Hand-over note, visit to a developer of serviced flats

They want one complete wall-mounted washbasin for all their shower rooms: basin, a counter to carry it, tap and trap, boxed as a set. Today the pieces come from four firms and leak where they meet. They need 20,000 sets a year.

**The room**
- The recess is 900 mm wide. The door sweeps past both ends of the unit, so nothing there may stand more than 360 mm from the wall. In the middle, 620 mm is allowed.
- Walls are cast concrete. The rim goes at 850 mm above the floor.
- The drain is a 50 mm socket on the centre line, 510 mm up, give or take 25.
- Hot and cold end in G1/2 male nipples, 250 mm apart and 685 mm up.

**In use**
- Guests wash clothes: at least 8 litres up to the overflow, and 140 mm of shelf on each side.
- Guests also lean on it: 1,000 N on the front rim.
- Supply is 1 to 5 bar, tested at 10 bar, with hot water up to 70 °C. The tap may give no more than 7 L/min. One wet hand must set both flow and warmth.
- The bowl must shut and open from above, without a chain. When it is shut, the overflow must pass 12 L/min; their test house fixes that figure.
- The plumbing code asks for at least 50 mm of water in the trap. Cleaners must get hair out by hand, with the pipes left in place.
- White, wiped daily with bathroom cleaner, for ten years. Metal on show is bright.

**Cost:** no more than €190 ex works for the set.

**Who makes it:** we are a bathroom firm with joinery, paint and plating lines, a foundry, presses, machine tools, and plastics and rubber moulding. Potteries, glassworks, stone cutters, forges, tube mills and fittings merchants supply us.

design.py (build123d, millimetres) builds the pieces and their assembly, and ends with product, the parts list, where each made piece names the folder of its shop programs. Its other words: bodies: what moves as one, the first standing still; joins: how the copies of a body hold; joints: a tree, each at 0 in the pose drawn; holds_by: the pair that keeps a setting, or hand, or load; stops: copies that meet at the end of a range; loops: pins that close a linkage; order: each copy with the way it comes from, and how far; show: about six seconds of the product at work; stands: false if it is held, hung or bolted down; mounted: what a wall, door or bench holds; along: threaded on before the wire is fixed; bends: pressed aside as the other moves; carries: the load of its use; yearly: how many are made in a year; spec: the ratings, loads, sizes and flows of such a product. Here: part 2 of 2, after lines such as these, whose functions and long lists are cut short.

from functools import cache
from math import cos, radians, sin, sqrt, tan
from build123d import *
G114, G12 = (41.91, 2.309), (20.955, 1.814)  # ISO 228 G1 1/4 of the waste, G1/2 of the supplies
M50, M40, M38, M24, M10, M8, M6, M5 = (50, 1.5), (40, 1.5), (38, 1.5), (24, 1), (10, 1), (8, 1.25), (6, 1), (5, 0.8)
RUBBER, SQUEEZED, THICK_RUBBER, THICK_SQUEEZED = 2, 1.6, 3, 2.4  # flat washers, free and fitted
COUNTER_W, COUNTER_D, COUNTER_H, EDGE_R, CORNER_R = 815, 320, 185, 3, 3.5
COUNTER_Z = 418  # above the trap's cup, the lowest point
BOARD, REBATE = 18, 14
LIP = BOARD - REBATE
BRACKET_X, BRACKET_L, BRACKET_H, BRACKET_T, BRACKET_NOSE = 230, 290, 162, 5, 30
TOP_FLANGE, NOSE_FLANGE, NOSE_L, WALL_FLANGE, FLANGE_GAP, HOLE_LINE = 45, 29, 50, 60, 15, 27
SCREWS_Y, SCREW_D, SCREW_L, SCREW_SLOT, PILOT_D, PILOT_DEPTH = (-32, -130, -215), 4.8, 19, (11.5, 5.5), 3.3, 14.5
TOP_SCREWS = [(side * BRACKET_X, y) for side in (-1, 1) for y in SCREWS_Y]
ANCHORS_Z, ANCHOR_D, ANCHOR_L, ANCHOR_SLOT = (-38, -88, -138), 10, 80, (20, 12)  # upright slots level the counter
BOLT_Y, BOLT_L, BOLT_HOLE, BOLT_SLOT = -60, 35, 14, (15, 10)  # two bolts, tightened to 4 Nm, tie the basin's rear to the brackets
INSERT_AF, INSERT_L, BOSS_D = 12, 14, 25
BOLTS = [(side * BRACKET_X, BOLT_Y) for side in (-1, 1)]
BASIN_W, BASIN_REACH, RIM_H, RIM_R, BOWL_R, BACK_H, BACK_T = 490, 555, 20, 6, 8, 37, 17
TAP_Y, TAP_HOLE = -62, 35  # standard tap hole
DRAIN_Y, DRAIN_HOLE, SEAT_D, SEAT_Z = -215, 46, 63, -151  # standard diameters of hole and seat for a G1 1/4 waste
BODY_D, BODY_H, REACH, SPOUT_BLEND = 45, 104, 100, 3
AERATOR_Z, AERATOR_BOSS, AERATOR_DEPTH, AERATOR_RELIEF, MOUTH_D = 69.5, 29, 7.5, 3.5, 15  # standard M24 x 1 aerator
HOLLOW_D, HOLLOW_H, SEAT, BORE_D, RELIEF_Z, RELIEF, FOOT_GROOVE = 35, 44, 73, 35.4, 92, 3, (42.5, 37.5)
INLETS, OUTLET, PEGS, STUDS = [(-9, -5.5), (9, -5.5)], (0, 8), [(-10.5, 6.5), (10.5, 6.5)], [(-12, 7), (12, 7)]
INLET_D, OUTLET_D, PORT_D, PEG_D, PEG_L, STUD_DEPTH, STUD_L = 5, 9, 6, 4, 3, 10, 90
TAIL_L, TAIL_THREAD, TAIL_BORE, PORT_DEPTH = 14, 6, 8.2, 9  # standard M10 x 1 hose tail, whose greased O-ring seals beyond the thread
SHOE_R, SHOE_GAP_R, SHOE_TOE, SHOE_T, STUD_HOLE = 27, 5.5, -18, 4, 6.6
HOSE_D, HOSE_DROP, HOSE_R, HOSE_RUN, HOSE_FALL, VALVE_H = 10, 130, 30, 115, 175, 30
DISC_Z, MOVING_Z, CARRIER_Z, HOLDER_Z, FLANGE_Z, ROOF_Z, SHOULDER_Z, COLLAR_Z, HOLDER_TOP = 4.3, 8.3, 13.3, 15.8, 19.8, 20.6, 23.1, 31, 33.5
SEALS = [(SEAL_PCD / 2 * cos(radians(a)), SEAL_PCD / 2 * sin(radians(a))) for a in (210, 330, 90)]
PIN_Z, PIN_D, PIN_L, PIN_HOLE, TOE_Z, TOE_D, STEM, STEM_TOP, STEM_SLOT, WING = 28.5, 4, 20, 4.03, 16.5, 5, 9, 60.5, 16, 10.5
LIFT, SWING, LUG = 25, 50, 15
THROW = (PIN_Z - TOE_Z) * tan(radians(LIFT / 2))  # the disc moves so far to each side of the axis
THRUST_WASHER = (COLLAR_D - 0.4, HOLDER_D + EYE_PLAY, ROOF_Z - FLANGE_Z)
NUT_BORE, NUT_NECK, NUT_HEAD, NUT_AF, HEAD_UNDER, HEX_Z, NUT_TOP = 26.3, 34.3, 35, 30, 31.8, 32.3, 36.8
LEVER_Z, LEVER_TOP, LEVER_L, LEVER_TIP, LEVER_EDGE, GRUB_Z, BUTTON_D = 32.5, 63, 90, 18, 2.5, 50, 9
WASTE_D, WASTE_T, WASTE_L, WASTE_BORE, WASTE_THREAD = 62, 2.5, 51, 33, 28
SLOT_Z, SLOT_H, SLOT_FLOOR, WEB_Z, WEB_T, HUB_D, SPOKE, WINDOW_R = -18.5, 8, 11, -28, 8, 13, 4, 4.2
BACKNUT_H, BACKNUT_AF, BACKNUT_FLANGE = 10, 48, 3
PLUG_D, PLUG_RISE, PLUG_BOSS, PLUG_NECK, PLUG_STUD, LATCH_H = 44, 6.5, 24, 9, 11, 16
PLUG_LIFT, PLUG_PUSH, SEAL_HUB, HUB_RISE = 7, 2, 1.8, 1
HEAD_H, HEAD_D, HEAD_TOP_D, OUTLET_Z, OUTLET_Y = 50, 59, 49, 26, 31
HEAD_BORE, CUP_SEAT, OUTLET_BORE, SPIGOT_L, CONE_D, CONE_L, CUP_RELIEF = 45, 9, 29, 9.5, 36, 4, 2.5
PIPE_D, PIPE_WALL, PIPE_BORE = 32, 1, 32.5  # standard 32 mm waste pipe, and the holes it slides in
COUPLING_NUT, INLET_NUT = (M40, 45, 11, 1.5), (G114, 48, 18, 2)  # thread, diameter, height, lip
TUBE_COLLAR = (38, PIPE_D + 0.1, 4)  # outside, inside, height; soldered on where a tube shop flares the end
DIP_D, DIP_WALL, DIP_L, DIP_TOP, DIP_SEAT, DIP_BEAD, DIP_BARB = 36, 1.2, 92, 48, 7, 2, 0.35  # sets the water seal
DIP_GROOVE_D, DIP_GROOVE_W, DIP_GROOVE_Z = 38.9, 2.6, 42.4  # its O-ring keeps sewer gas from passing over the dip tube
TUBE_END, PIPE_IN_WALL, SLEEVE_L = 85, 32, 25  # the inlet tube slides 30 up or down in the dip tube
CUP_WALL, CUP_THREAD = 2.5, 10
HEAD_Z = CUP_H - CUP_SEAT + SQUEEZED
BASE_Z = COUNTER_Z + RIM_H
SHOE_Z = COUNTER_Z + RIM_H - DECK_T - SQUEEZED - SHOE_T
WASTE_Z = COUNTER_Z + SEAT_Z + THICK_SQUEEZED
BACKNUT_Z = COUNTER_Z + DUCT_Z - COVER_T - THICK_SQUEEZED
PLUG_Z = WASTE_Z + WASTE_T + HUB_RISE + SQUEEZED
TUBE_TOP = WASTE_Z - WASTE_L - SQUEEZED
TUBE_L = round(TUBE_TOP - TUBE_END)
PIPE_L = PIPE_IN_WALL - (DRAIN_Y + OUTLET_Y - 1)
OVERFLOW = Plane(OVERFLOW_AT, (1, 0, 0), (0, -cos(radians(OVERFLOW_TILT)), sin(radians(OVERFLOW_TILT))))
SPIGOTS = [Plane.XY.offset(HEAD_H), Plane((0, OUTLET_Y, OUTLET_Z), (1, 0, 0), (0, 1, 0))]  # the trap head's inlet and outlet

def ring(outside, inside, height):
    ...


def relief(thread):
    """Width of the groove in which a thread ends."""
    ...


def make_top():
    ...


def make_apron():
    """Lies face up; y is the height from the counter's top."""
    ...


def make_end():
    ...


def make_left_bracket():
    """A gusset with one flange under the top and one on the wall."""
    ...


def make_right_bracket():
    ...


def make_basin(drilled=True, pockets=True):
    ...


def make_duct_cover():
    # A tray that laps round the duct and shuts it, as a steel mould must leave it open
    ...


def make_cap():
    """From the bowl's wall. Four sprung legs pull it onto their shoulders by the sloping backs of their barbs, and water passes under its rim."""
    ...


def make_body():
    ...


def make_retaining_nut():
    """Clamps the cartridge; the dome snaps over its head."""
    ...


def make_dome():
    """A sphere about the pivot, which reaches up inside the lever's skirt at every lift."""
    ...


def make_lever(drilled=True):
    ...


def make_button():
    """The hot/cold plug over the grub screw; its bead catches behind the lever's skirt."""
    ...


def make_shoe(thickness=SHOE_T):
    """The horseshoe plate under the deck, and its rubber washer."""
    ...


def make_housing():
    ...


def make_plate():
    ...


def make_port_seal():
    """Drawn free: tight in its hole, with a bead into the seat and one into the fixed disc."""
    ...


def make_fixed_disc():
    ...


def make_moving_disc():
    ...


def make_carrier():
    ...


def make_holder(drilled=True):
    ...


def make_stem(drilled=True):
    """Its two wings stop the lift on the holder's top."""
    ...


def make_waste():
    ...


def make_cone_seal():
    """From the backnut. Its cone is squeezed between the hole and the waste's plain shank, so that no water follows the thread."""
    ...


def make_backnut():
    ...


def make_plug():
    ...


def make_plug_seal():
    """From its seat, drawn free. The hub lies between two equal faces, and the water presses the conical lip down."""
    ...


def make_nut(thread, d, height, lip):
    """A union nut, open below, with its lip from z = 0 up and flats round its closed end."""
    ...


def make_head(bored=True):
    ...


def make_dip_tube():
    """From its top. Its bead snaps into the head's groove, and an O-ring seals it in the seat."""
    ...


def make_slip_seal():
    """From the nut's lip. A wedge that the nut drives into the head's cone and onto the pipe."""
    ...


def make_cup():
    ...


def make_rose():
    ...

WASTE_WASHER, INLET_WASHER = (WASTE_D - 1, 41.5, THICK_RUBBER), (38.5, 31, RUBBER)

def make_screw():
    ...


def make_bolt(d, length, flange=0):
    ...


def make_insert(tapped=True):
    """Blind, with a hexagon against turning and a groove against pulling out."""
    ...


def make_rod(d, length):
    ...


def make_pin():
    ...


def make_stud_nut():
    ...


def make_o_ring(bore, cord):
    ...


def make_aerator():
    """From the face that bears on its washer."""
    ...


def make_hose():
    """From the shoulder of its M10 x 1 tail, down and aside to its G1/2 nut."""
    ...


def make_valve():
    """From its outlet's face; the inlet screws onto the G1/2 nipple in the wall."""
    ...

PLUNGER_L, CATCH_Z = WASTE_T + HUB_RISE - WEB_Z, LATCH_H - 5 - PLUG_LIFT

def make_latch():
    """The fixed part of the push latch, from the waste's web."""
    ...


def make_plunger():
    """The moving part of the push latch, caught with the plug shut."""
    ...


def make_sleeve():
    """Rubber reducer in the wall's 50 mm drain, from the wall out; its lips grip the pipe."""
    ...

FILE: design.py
if __name__ == "__main__":
    counter, mixer, waste, head = Pos(Z=COUNTER_Z), Pos(0, TAP_Y, BASE_Z), Pos(0, DRAIN_Y, WASTE_Z), Pos(0, DRAIN_Y, HEAD_Z)
    seat, under_top, flip = mixer * Pos(Z=SEAT), Pos(Z=COUNTER_Z - BOARD), Rot(X=180)
    drain, wall = Pos(Y=DRAIN_Y), Pos(Z=HEAD_Z + OUTLET_Z) * Rot(X=90)
    tails = [mixer * Pos(x, y, HOLLOW_H) * Rot(Z=180 * (x < 0)) for x, y in INLETS]

    supplies = [mixer * Pos(x + HOSE_RUN * x / abs(x), y, HOLLOW_H - HOSE_FALL - 3 - SQUEEZED) for x, y in INLETS]
    slip_joints = [head * plane.location * Pos(Z=SPIGOT_L + 0.6) for plane in SPIGOTS]
    aerator = mixer * Pos(0, -REACH, AERATOR_Z + AERATOR_DEPTH - SQUEEZED)
    cup, collar = head * Pos(Z=CUP_SEAT - SQUEEZED), drain * Pos(Z=TUBE_TOP - TUBE_COLLAR[2])
    sunk, thick_sunk = Pos(Z=(SQUEEZED - RUBBER) / 2), Pos(Z=(THICK_SQUEEZED - THICK_RUBBER) / 2)  # a washer is drawn free, into both faces
    end, screw, anchor, bolt, hose, valve = make_end(), make_screw(), make_bolt(ANCHOR_D, ANCHOR_L, 21), make_bolt(M8[0], BOLT_L), make_hose(), make_valve()
    nut, slip_seal, stud, stud_nut = make_nut(*COUPLING_NUT), make_slip_seal(), make_rod(M6[0], STUD_L), make_stud_nut()
    assembly = Compound(children=[
        counter * make_top(),  # Counter top-1
        Pos(0, -COUNTER_D, COUNTER_Z) * Rot(X=90) * make_apron(),  # Apron-1
        *[counter * Pos(side * (COUNTER_W - BOARD) / 2, (LIP - COUNTER_D) / 2, -(COUNTER_H + LIP) / 2) * end for side in (-1, 1)],  # Counter end
        under_top * Pos(X=-BRACKET_X - HOLE_LINE) * make_left_bracket(),  # Left bracket-1
        under_top * Pos(X=BRACKET_X + HOLE_LINE) * make_right_bracket(),  # Right bracket-1
        *[under_top * Pos(x, -BRACKET_T, z) * Rot(X=90) * anchor for x, _ in BOLTS for z in ANCHORS_Z],  # Wall anchor
        *[under_top * Pos(x, y, -BRACKET_T) * flip * screw for x, y in TOP_SCREWS],  # Top screw
        counter * make_basin(),  # Basin-1
        counter * make_duct_cover(),  # Duct cover-1
        counter * OVERFLOW.location * make_cap(),  # Overflow cap-1
        *[counter * Pos(x, y) * make_insert() for x, y in BOLTS],  # Insert
        *[under_top * Pos(x, y, -BRACKET_T - 2) * ring(24, 8.4, 2) for x, y in BOLTS],  # Basin washer
        *[under_top * Pos(x, y, -BRACKET_T - 2) * flip * bolt for x, y in BOLTS],  # Basin bolt
        mixer * make_body(),  # Mixer body-1
        mixer * Pos(Z=SQUEEZED / 2) * make_o_ring(37, 2),  # Base seal-1
        *[mixer * Pos(x, y, HOLLOW_H + STUD_DEPTH - STUD_L) * flip * stud for x, y in STUDS],  # Stud
        Pos(0, TAP_Y, SHOE_Z + SHOE_T) * sunk * make_shoe(RUBBER),  # Horseshoe washer-1
        Pos(0, TAP_Y, SHOE_Z) * make_shoe(),  # Horseshoe plate-1
        *[Pos(x, TAP_Y + y, SHOE_Z) * flip * stud_nut for x, y in STUDS],  # Stud nut
        aerator * make_aerator(),  # Aerator-1
        aerator * sunk * ring(22, MOUTH_D + 1, RUBBER),  # Aerator washer-1
        *[place * hose for place in tails],  # Hose
        *[place * Pos(Z=TAIL_L - 2) * make_o_ring(6.2, 1.2) for place in tails],  # Tail ring
        *[place * sunk * ring(18.5, 10, RUBBER) for place in supplies],  # Hose washer
        *[place * valve for place in supplies],  # Stop valve
        seat * make_housing(),  # Cartridge housing-1
        seat * make_plate(),  # Bottom plate-1
        *[seat * Pos(x, y) * make_port_seal() for x, y in SEALS],  # Port seal
        seat * make_fixed_disc(),  # Fixed disc-1
        seat * Pos(Y=THROW) * make_moving_disc(),  # Moving disc-1
        seat * Pos(Y=THROW) * make_carrier(),  # Disc carrier-1
        seat * make_holder(),  # Pivot holder-1
        seat * Pos(Z=FLANGE_Z) * ring(*THRUST_WASHER),  # Thrust washer-1
        seat * make_stem(),  # Stem-1
        seat * Pos(-PIN_L / 2, 0, PIN_Z) * Rot(Y=90) * make_pin(),  # Pivot pin-1
        seat * make_retaining_nut(),  # Retaining nut-1
        seat * make_dome(),  # Dome-1
        seat * make_lever(),  # Lever-1
        seat * Pos(0, -STEM / 2 - 8, GRUB_Z) * Rot(X=90) * make_rod(M5[0], 8),  # Grub screw-1
        seat * Pos(0, -BODY_D / 2, GRUB_Z) * Rot(X=90) * make_button(),  # Hot-cold plug-1
        waste * make_waste(),  # Waste-1
        drain * Pos(Z=COUNTER_Z + SEAT_Z) * thick_sunk * ring(*WASTE_WASHER),  # Waste washer-1
        drain * Pos(Z=BACKNUT_Z) * make_cone_seal(),  # Cone seal-1
        drain * Pos(Z=BACKNUT_Z) * flip * make_backnut(),  # Backnut-1
        waste * Pos(Z=WEB_Z) * make_latch(),  # Latch-1
        waste * Pos(Z=WEB_Z) * make_plunger(),  # Latch plunger-1
        drain * Pos(Z=PLUG_Z) * make_plug(),  # Plug-1
        waste * Pos(Z=WASTE_T) * make_plug_seal(),  # Plug seal-1
        drain * Pos(Z=TUBE_TOP) * sunk * ring(*INLET_WASHER),  # Inlet washer-1
        drain * Pos(Z=TUBE_TOP - TUBE_L) * ring(PIPE_D, PIPE_D - 2 * PIPE_WALL, TUBE_L),  # Inlet tube-1
        collar * ring(*TUBE_COLLAR),  # Tube collar-1
        collar * flip * make_nut(*INLET_NUT),  # Inlet nut-1
        head * make_head(),  # Trap head-1
        head * Pos(Z=DIP_TOP) * make_dip_tube(),  # Dip tube-1
        head * Pos(Z=DIP_GROOVE_Z + DIP_GROOVE_W / 2) * make_o_ring(35, 2),  # Dip ring-1
        *[place * nut for place in slip_joints],  # Coupling nut
        *[place * slip_seal for place in slip_joints],  # Slip seal
        cup * make_cup(),  # Cup-1
        cup * Pos(Z=SQUEEZED / 2) * make_o_ring(46.5, 2),  # Cup ring-1
        wall * Pos(Z=-PIPE_IN_WALL) * ring(PIPE_D, PIPE_D - 2 * PIPE_WALL, PIPE_L),  # Outlet pipe-1
        wall * make_rose(),  # Wall flange-1
        wall * make_sleeve(),  # Wall sleeve-1
    ])


def made(name, material, finish, **more):
    return {name: {"folder": name.lower().replace(" ", "_").replace("-", "_"), "material": material, "finish": finish, **more}}


def bought(name, what, material, finish, *threads, **more):
    return {name: {"bought": what, "material": material, "finish": finish, "threads": list(threads), **more}}


def screw_thread(size, outside, start, end):
    """start and end are points, or heights on the piece's own axis."""
    start, end = [[0, 0, p] if isinstance(p, (int, float)) else list(p) for p in (start, end)]
    return {"male": outside, "d": size[0], "pitch": size[1], "from": start, "to": end}


def nut_thread(thread, d, height, lip):
    return [screw_thread(thread, False, lip - height, -relief(thread))]


def put(way, travel, *copies, **more):
    return {"put": list(copies), "from": way, "travel": travel, **more}


def copies(name, count):
    return [f"{name}-{k + 1}" for k in range(count)]


ABOVE, BELOW, FRONT = [0, 0, 1], [0, 0, -1], [0, -1, 0]
BRACKETS = ["Left bracket-1", "Right bracket-1"]
WHITE, BLACK, SEAT_LEVEL = "#f4f4f2 paint", "black rubber", BASE_Z + SEAT
SUPPLY_Z = BASE_Z + HOLLOW_H - HOSE_FALL - 3 - SQUEEZED - VALVE_H
product = {
    "name": "Semi-recessed washbasin with counter, mixer and bottle trap",
    "yearly": 20000,
    "pieces": {
        **made("Counter top", "plywood", WHITE), **made("Apron", "plywood", WHITE), **made("Counter end", "plywood", WHITE),
        **made("Left bracket", "mild steel S235", "zinc steel"), **made("Right bracket", "mild steel S235", "zinc steel"),
        **made("Basin", "melamine", "#f6f6f6 plastic"), **made("Duct cover", "melamine", "#f6f6f6 plastic"), **made("Overflow cap", "ABS", "chrome"),
        **made("Mixer body", "brass CC754S", "chrome", threads=[screw_thread(M38, False, BODY_H, RELIEF_Z + RELIEF)] + [
            screw_thread(M6, False, (x, y, HOLLOW_H), (x, y, HOLLOW_H + STUD_DEPTH)) for x, y in STUDS]),

        **made("Retaining nut", "brass CW617N", "brass", threads=[screw_thread(M38, True, SHOULDER_Z, HEAD_UNDER - relief(M38))]), **made("Dome", "ABS", "chrome"),
        **made("Lever", "zinc", "chrome"), **made("Hot-cold plug", "rubber EPDM", "#a3203a plastic"),
        **made("Horseshoe washer", "rubber EPDM", BLACK), **made("Horseshoe plate", "stainless steel 304", "stainless steel"),
        **made("Cartridge housing", "PPS-GF40", "#2f5fa8 plastic"), **made("Stem", "zinc", "zinc"), **made("Port seal", "silicone", "#3aa0d8 plastic"),
        **made("Bottom plate", "acetal (POM)", "white plastic"), **made("Disc carrier", "acetal (POM)", "white plastic"), **made("Pivot holder", "PPS-GF40", "#303030 plastic"),
        **made("Thrust washer", "acetal (POM)", "white plastic"), **made("Dip tube", "PP", "#303030 plastic"),
        **made("Waste", "brass CW617N", "chrome", threads=[screw_thread(G114, True, -WASTE_L, WASTE_THREAD - WASTE_L)]),
        **made("Backnut", "brass CW617N", "chrome", threads=[screw_thread(G114, False, 0, BACKNUT_H)]),
        **made("Plug", "brass CW617N", "chrome", threads=[screw_thread(M6, True, -PLUG_STUD, -SQUEEZED - relief(M6))]),
        **made("Waste washer", "rubber EPDM", BLACK), **made("Cone seal", "rubber EPDM", BLACK), **made("Plug seal", "rubber EPDM", BLACK), **made("Inlet washer", "rubber EPDM", BLACK),
        **made("Inlet tube", "brass C260", "chrome"), **made("Tube collar", "brass C360", "chrome"), **made("Outlet pipe", "brass C260", "chrome"), **made("Slip seal", "rubber EPDM", BLACK),
        **made("Inlet nut", "brass C360", "chrome", threads=nut_thread(*INLET_NUT)), **made("Coupling nut", "brass C360", "chrome", threads=nut_thread(*COUPLING_NUT)),
        **made("Trap head", "zinc", "chrome", threads=[screw_thread(M50, False, 0, CUP_SEAT - CUP_RELIEF)] + [
            screw_thread(M40, True, s.offset(SPIGOT_L).origin, s.offset(relief(M40)).origin) for s in SPIGOTS]),
        **made("Cup", "brass C260", "chrome", threads=[screw_thread(M50, True, 0, -CUP_THREAD)]), **made("Wall flange", "stainless steel 304", "chrome"),
        "Top screw": {"bought": f"TAPPING {SCREW_D}x{SCREW_L}"}, "Basin bolt": {"bought": f"ISO4017 M8x{BOLT_L}", "finish": "stainless steel"},
        "Stud": {"bought": f"ROD M6x{STUD_L}", "finish": "stainless steel"}, "Stud nut": {"bought": "ISO4032 M6", "finish": "brass"},
        "Pivot pin": {"bought": f"ISO2338 {PIN_D}x{PIN_L}", "finish": "stainless steel"}, "Grub screw": {"bought": "ISO4026 M5x8", "finish": "stainless steel"},
        "Tail ring": {"bought": "ORING 6.2x1.2", "material": "rubber EPDM"}, "Cup ring": {"bought": "ORING 46.5x2", "material": "rubber EPDM"},
        "Base seal": {"bought": "ORING 37x2", "material": "rubber EPDM"}, "Dip ring": {"bought": "ORING 35x2", "material": "rubber EPDM"},
        **bought("Wall anchor", f"concrete screw {ANCHOR_D} x {ANCHOR_L} for an 8 mm hole, hexagon flange head", "steel", "zinc steel"),
        **bought("Insert", "blind mould-in insert M8, hexagon 12 x 14 with a groove", "brass", "brass", screw_thread(M8, False, 0, INSERT_L - 1.5)),
        **bought("Basin washer", "large washer ISO 7093, 8.4 x 24 x 2", "stainless steel 304", "stainless steel"),
        **bought("Fixed disc", "lapped alumina fixed disc for 35 mm cartridges", "ceramic", "#efe9d8 plastic", grams=9),
        **bought("Moving disc", "lapped alumina moving disc for 35 mm cartridges", "ceramic", "#efe9d8 plastic", grams=9),
        **bought("Aerator", "aerator M24 x 1, regulated to 6 L/min", "brass", "chrome", screw_thread(M24, True, 0, -5.5), grams=14),
        **bought("Aerator washer", "flat aerator washer 22 x 16 x 2", "rubber EPDM", BLACK),
        **bought("Hose", "braided EPDM tap hose M10 x 1 to G1/2, PN 10", "stainless steel 304", "stainless steel", screw_thread(M10, True, 0, TAIL_THREAD),
                 screw_thread(G12, False, (HOSE_RUN, 0, -HOSE_FALL - 14), (HOSE_RUN, 0, -HOSE_FALL - 3)), grams=70),
        **bought("Hose washer", "flat washer for G1/2, 18.5 x 10 x 2", "rubber EPDM", BLACK),
        **bought("Stop valve", "angle stop valve G1/2, PN 10", "brass", "chrome", screw_thread(G12, True, 0, -11), grams=130),
        **bought("Latch", "push latch for basin wastes, M8", "brass", "brass", screw_thread(M8, True, -WEB_T, 0)),
        **bought("Latch plunger", "push latch for basin wastes, M8", "brass", "brass", screw_thread(M6, False, PLUNGER_L, PLUNGER_L - 11)),
        **bought("Wall sleeve", "rubber drain reducer 50 to 32", "rubber EPDM", BLACK),
    },
    "bodies": {"frame": [], "holder": ["Pivot holder-1", "Pivot pin-1"],  # the housing's collar keeps the pin in
               "lever": ["Stem-1", "Lever-1", "Grub screw-1", "Hot-cold plug-1"],
               "disc": ["Moving disc-1", "Disc carrier-1"], "plug": ["Latch plunger-1", "Plug-1", "Plug seal-1"]},
    "joins": [["Apron-1", "Counter top-1", "glue"], *[[end, board, "glue"] for end in copies("Counter end", 2) for board in ("Counter top-1", "Apron-1")],
              ["Basin-1", "Counter top-1", "glue"],  # a bead of silicone, which only seals; the two bolts hold the basin
              ["Duct cover-1", "Basin-1", "glue"], *[[insert, "Basin-1", "overmould"] for insert in copies("Insert", 2)], ["Overflow cap-1", "Basin-1", "snap"],
              ["Bottom plate-1", "Cartridge housing-1", "snap"], *[[seal, "Bottom plate-1", "press"] for seal in copies("Port seal", 3)],
              ["Dome-1", "Retaining nut-1", "snap"], ["Hot-cold plug-1", "Lever-1", "press"], ["Dip tube-1", "Trap head-1", "snap"],
              ["Tube collar-1", "Inlet tube-1", "solder"], ["Wall flange-1", "Wall sleeve-1", "press"],
              # A slip seal grips only when its nut wedges it in; until then its pipe slides to length
              ["Slip seal-1", "Inlet tube-1", "press"], ["Slip seal-2", "Outlet pipe-1", "press"]],
    "joints": [
        {"name": "swing", "type": "hinge", "on": "frame", "moves": "holder", "at": [0, TAP_Y, SEAT_LEVEL + ROOF_Z], "axis": ABOVE, "range": [-SWING, SWING],
         "holds_by": ["Moving disc-1", "Fixed disc-1"]},
        {"name": "lift", "type": "hinge", "on": "holder", "moves": "lever", "at": [0, TAP_Y, SEAT_LEVEL + PIN_Z], "axis": [-1, 0, 0], "range": [0, LIFT],
         "holds_by": ["Moving disc-1", "Fixed disc-1"]},
        {"name": "disc", "type": "slide", "on": "holder", "moves": "disc", "at": [0, TAP_Y, SEAT_LEVEL + MOVING_Z], "axis": FRONT, "range": [0, 2 * THROW]},
        {"name": "plug", "type": "slide", "on": "frame", "moves": "plug", "at": [0, DRAIN_Y, WASTE_Z], "axis": ABOVE, "range": [-PLUG_PUSH, PLUG_LIFT],
         "holds_by": ["Latch plunger-1", "Latch-1"]}],  # its catch holds the plug shut at 0, and its spring holds it open
    "loops": [{"between": ["disc", "lever"], "type": "slot", "at": [0, TAP_Y + THROW, SEAT_LEVEL + TOE_Z], "axis": [1, 0, 0], "along": ABOVE}],
    "stops": [*[{"joint": "swing", "at": at, "between": ["Pivot holder-1", "Cartridge housing-1"]} for at in (-SWING, SWING)],
              *[{"joint": "lift", "at": at, "between": ["Stem-1", "Pivot holder-1"]} for at in (0, LIFT)],
              *[{"joint": "plug", "at": at, "between": ["Latch plunger-1", "Latch-1"]} for at in (-PLUG_PUSH, PLUG_LIFT)]],
    "bends": [["Plug seal-1", "Waste-1"]],
    "order": [
        {"put": BRACKETS}, put(FRONT, 90, *copies("Wall anchor", 6)), put(FRONT, 30, *copies("Stop valve", 2)),
        put(ABOVE, 20, *copies("Hose washer", 2)),
        {"group": "counter", "steps": [{"put": ["Counter top-1"]}, put(BELOW, 30, *copies("Counter end", 2)), put(FRONT, 30, "Apron-1")]},
        put(ABOVE, 200, "@counter"), put(BELOW, 30, *copies("Top screw", len(TOP_SCREWS))),
        {"group": "base", "steps": [{"put": ["Bottom plate-1"]}, put(BELOW, 20, *copies("Port seal", 3))]},
        {"group": "cartridge", "steps": [
            {"put": ["Pivot holder-1"]}, put(ABOVE, 30, "Thrust washer-1"), put(ABOVE, 30, "Stem-1"), put([1, 0, 0], 30, "Pivot pin-1"), put(ABOVE, 70, "Cartridge housing-1"),
            put(BELOW, 30, "Disc carrier-1"), put(BELOW, 30, "Moving disc-1"), put(BELOW, 30, "Fixed disc-1"), put(BELOW, 20, "@base")]},
        {"group": "mixer", "steps": [
            {"put": ["Mixer body-1"]}, put(ABOVE, 50, "@cartridge"), put(ABOVE, 50, "Retaining nut-1"), put(ABOVE, 40, "Dome-1"), put(ABOVE, 40, "Lever-1"),
            put(FRONT, 25, "Grub screw-1"), put(FRONT, 10, "Hot-cold plug-1"), put(BELOW, 20, "Aerator washer-1"), put(BELOW, 20, "Aerator-1"),
            put(BELOW, 70, *copies("Stud", 2)), put(BELOW, 50, "Base seal-1")]},
        *[{"group": f"hose {k}", "steps": [{"put": [f"Hose-{k}"]}, put(ABOVE, 10, f"Tail ring-{k}")]} for k in (1, 2)],
        {"group": "basin", "steps": [
            {"put": copies("Insert", 2)}, put(ABOVE, 20, "Basin-1"), put(BELOW, 40, "Duct cover-1"), put(list(OVERFLOW.z_dir), 30, "Overflow cap-1"),
            put(ABOVE, 200, "Waste washer-1"), put(ABOVE, 240, "Waste-1"), put(BELOW, 50, "Cone seal-1"), put(BELOW, 50, "Backnut-1"),
            put(ABOVE, 220, "Latch-1", "Latch plunger-1"), put(ABOVE, 180, "Plug seal-1"), put(ABOVE, 180, "Plug-1"),
            # The hoses go up through the tap hole tail first, and are screwed in hand tight by their braid, before the mixer is clamped
            put(ABOVE, 60, "@mixer"), put(BELOW, 300, "@hose 1"), put(BELOW, 300, "@hose 2"),
            *[{"put": [copy], "path": [[0, 0, -30], [0, 100, 0]]} for copy in ("Horseshoe washer-1", "Horseshoe plate-1")], put(BELOW, 220, *copies("Stud nut", 2))]},
        # The hoses' swivel nuts are run onto the stop valves once the basin is down
        put(ABOVE, 250, "@basin"), put(BELOW, 20, *copies("Basin washer", 2)), put(BELOW, 40, *copies("Basin bolt", 2)),
        {"group": "inlet", "steps": [{"put": ["Inlet tube-1"]}, put(ABOVE, 10, "Tube collar-1")]},
        put(FRONT, 30, "Wall sleeve-1"), put(FRONT, 50, "Outlet pipe-1"), put(FRONT, 200, "Wall flange-1"), put(FRONT, 20, "Coupling nut-2"), put(FRONT, 20, "Slip seal-2"),
        put(BELOW, 20, "Inlet washer-1"), put(BELOW, 20, "@inlet"), put(BELOW, 150, "Inlet nut-1"), put(BELOW, 120, "Coupling nut-1"), put(BELOW, 120, "Slip seal-1"),
        {"group": "head", "steps": [{"put": ["Trap head-1"]}, put(BELOW, 60, "Dip ring-1"), put(BELOW, 60, "Dip tube-1")]},
        # The outlet pipe is pushed deep into the wall's drain while the head goes on, then drawn forward into it
        put(BELOW, 120, "@head", aside={copy: [0, 15, 0] for copy in ("Outlet pipe-1", "Coupling nut-2", "Slip seal-2")}),
        put(BELOW, 70, "Cup ring-1"), put(BELOW, 70, "Cup-1")],
    "show": [{"move": {"lift": LIFT}, "seconds": 1}, {"move": {"swing": -SWING}, "seconds": 1},
             {"move": {"swing": SWING}, "seconds": 1.4}, {"move": {"swing": 0}, "seconds": 0.8}, {"move": {"lift": 0}, "seconds": 0.8},
             *[{"move": {"plug": at}, "seconds": 0.35} for at in (-PLUG_PUSH, PLUG_LIFT, -PLUG_PUSH, 0)]],
    "carries": [{"on": ["Basin-1"], "newtons": 1112}],
    "stands": False,
    "mounted": [*BRACKETS, *copies("Wall anchor", 6), *copies("Stop valve", 2), "Wall flange-1"],  # the wall's drain holds the sleeve, and the flange only lies on the wall
    "spec": {"size": [COUNTER_W, None, None], "mates": [["Waste-1", "G1 1/4"], ["Hose-1", "G1/2"], ["Hose-2", "G1/2"]],
             "loads": [{"in": "Mixer body-1", "bar": 10}, {"joint": "lift", "newtons": 100}, {"joint": "swing", "newtons": 100},
                       {"on": "Basin-1", "newtons": 1112, "way": BELOW, "at": [0, RIM_R + 3 - BASIN_REACH, COUNTER_Z + RIM_H]}],
             "work": [{"drive": "lift", "by": "finger", "out": "disc", "travel": 2 * THROW, "newtons": 60}],
             "flows": [*[{"of": "water", "bar": 5, "in": [x + HOSE_RUN * x / abs(x), -5, SUPPLY_Z], "out": [0, TAP_Y - REACH, BASE_Z + AERATOR_Z],
                          "open": {"lift": LIFT}, "shut": {"lift": 0}, "bore": 2} for x, _ in INLETS],
                       {"of": "water", "bar": 0, "in": [19, DRAIN_Y, WASTE_Z + WASTE_T + 3], "out": [0, 0, HEAD_Z + OUTLET_Z], "open": {"plug": PLUG_LIFT}, "bore": 5},
                       {"of": "water", "bar": 0, "in": list(OVERFLOW.origin + (0, 0, COUNTER_Z)), "out": [0, 0, HEAD_Z + OUTLET_Z], "bore": 5}]},
}
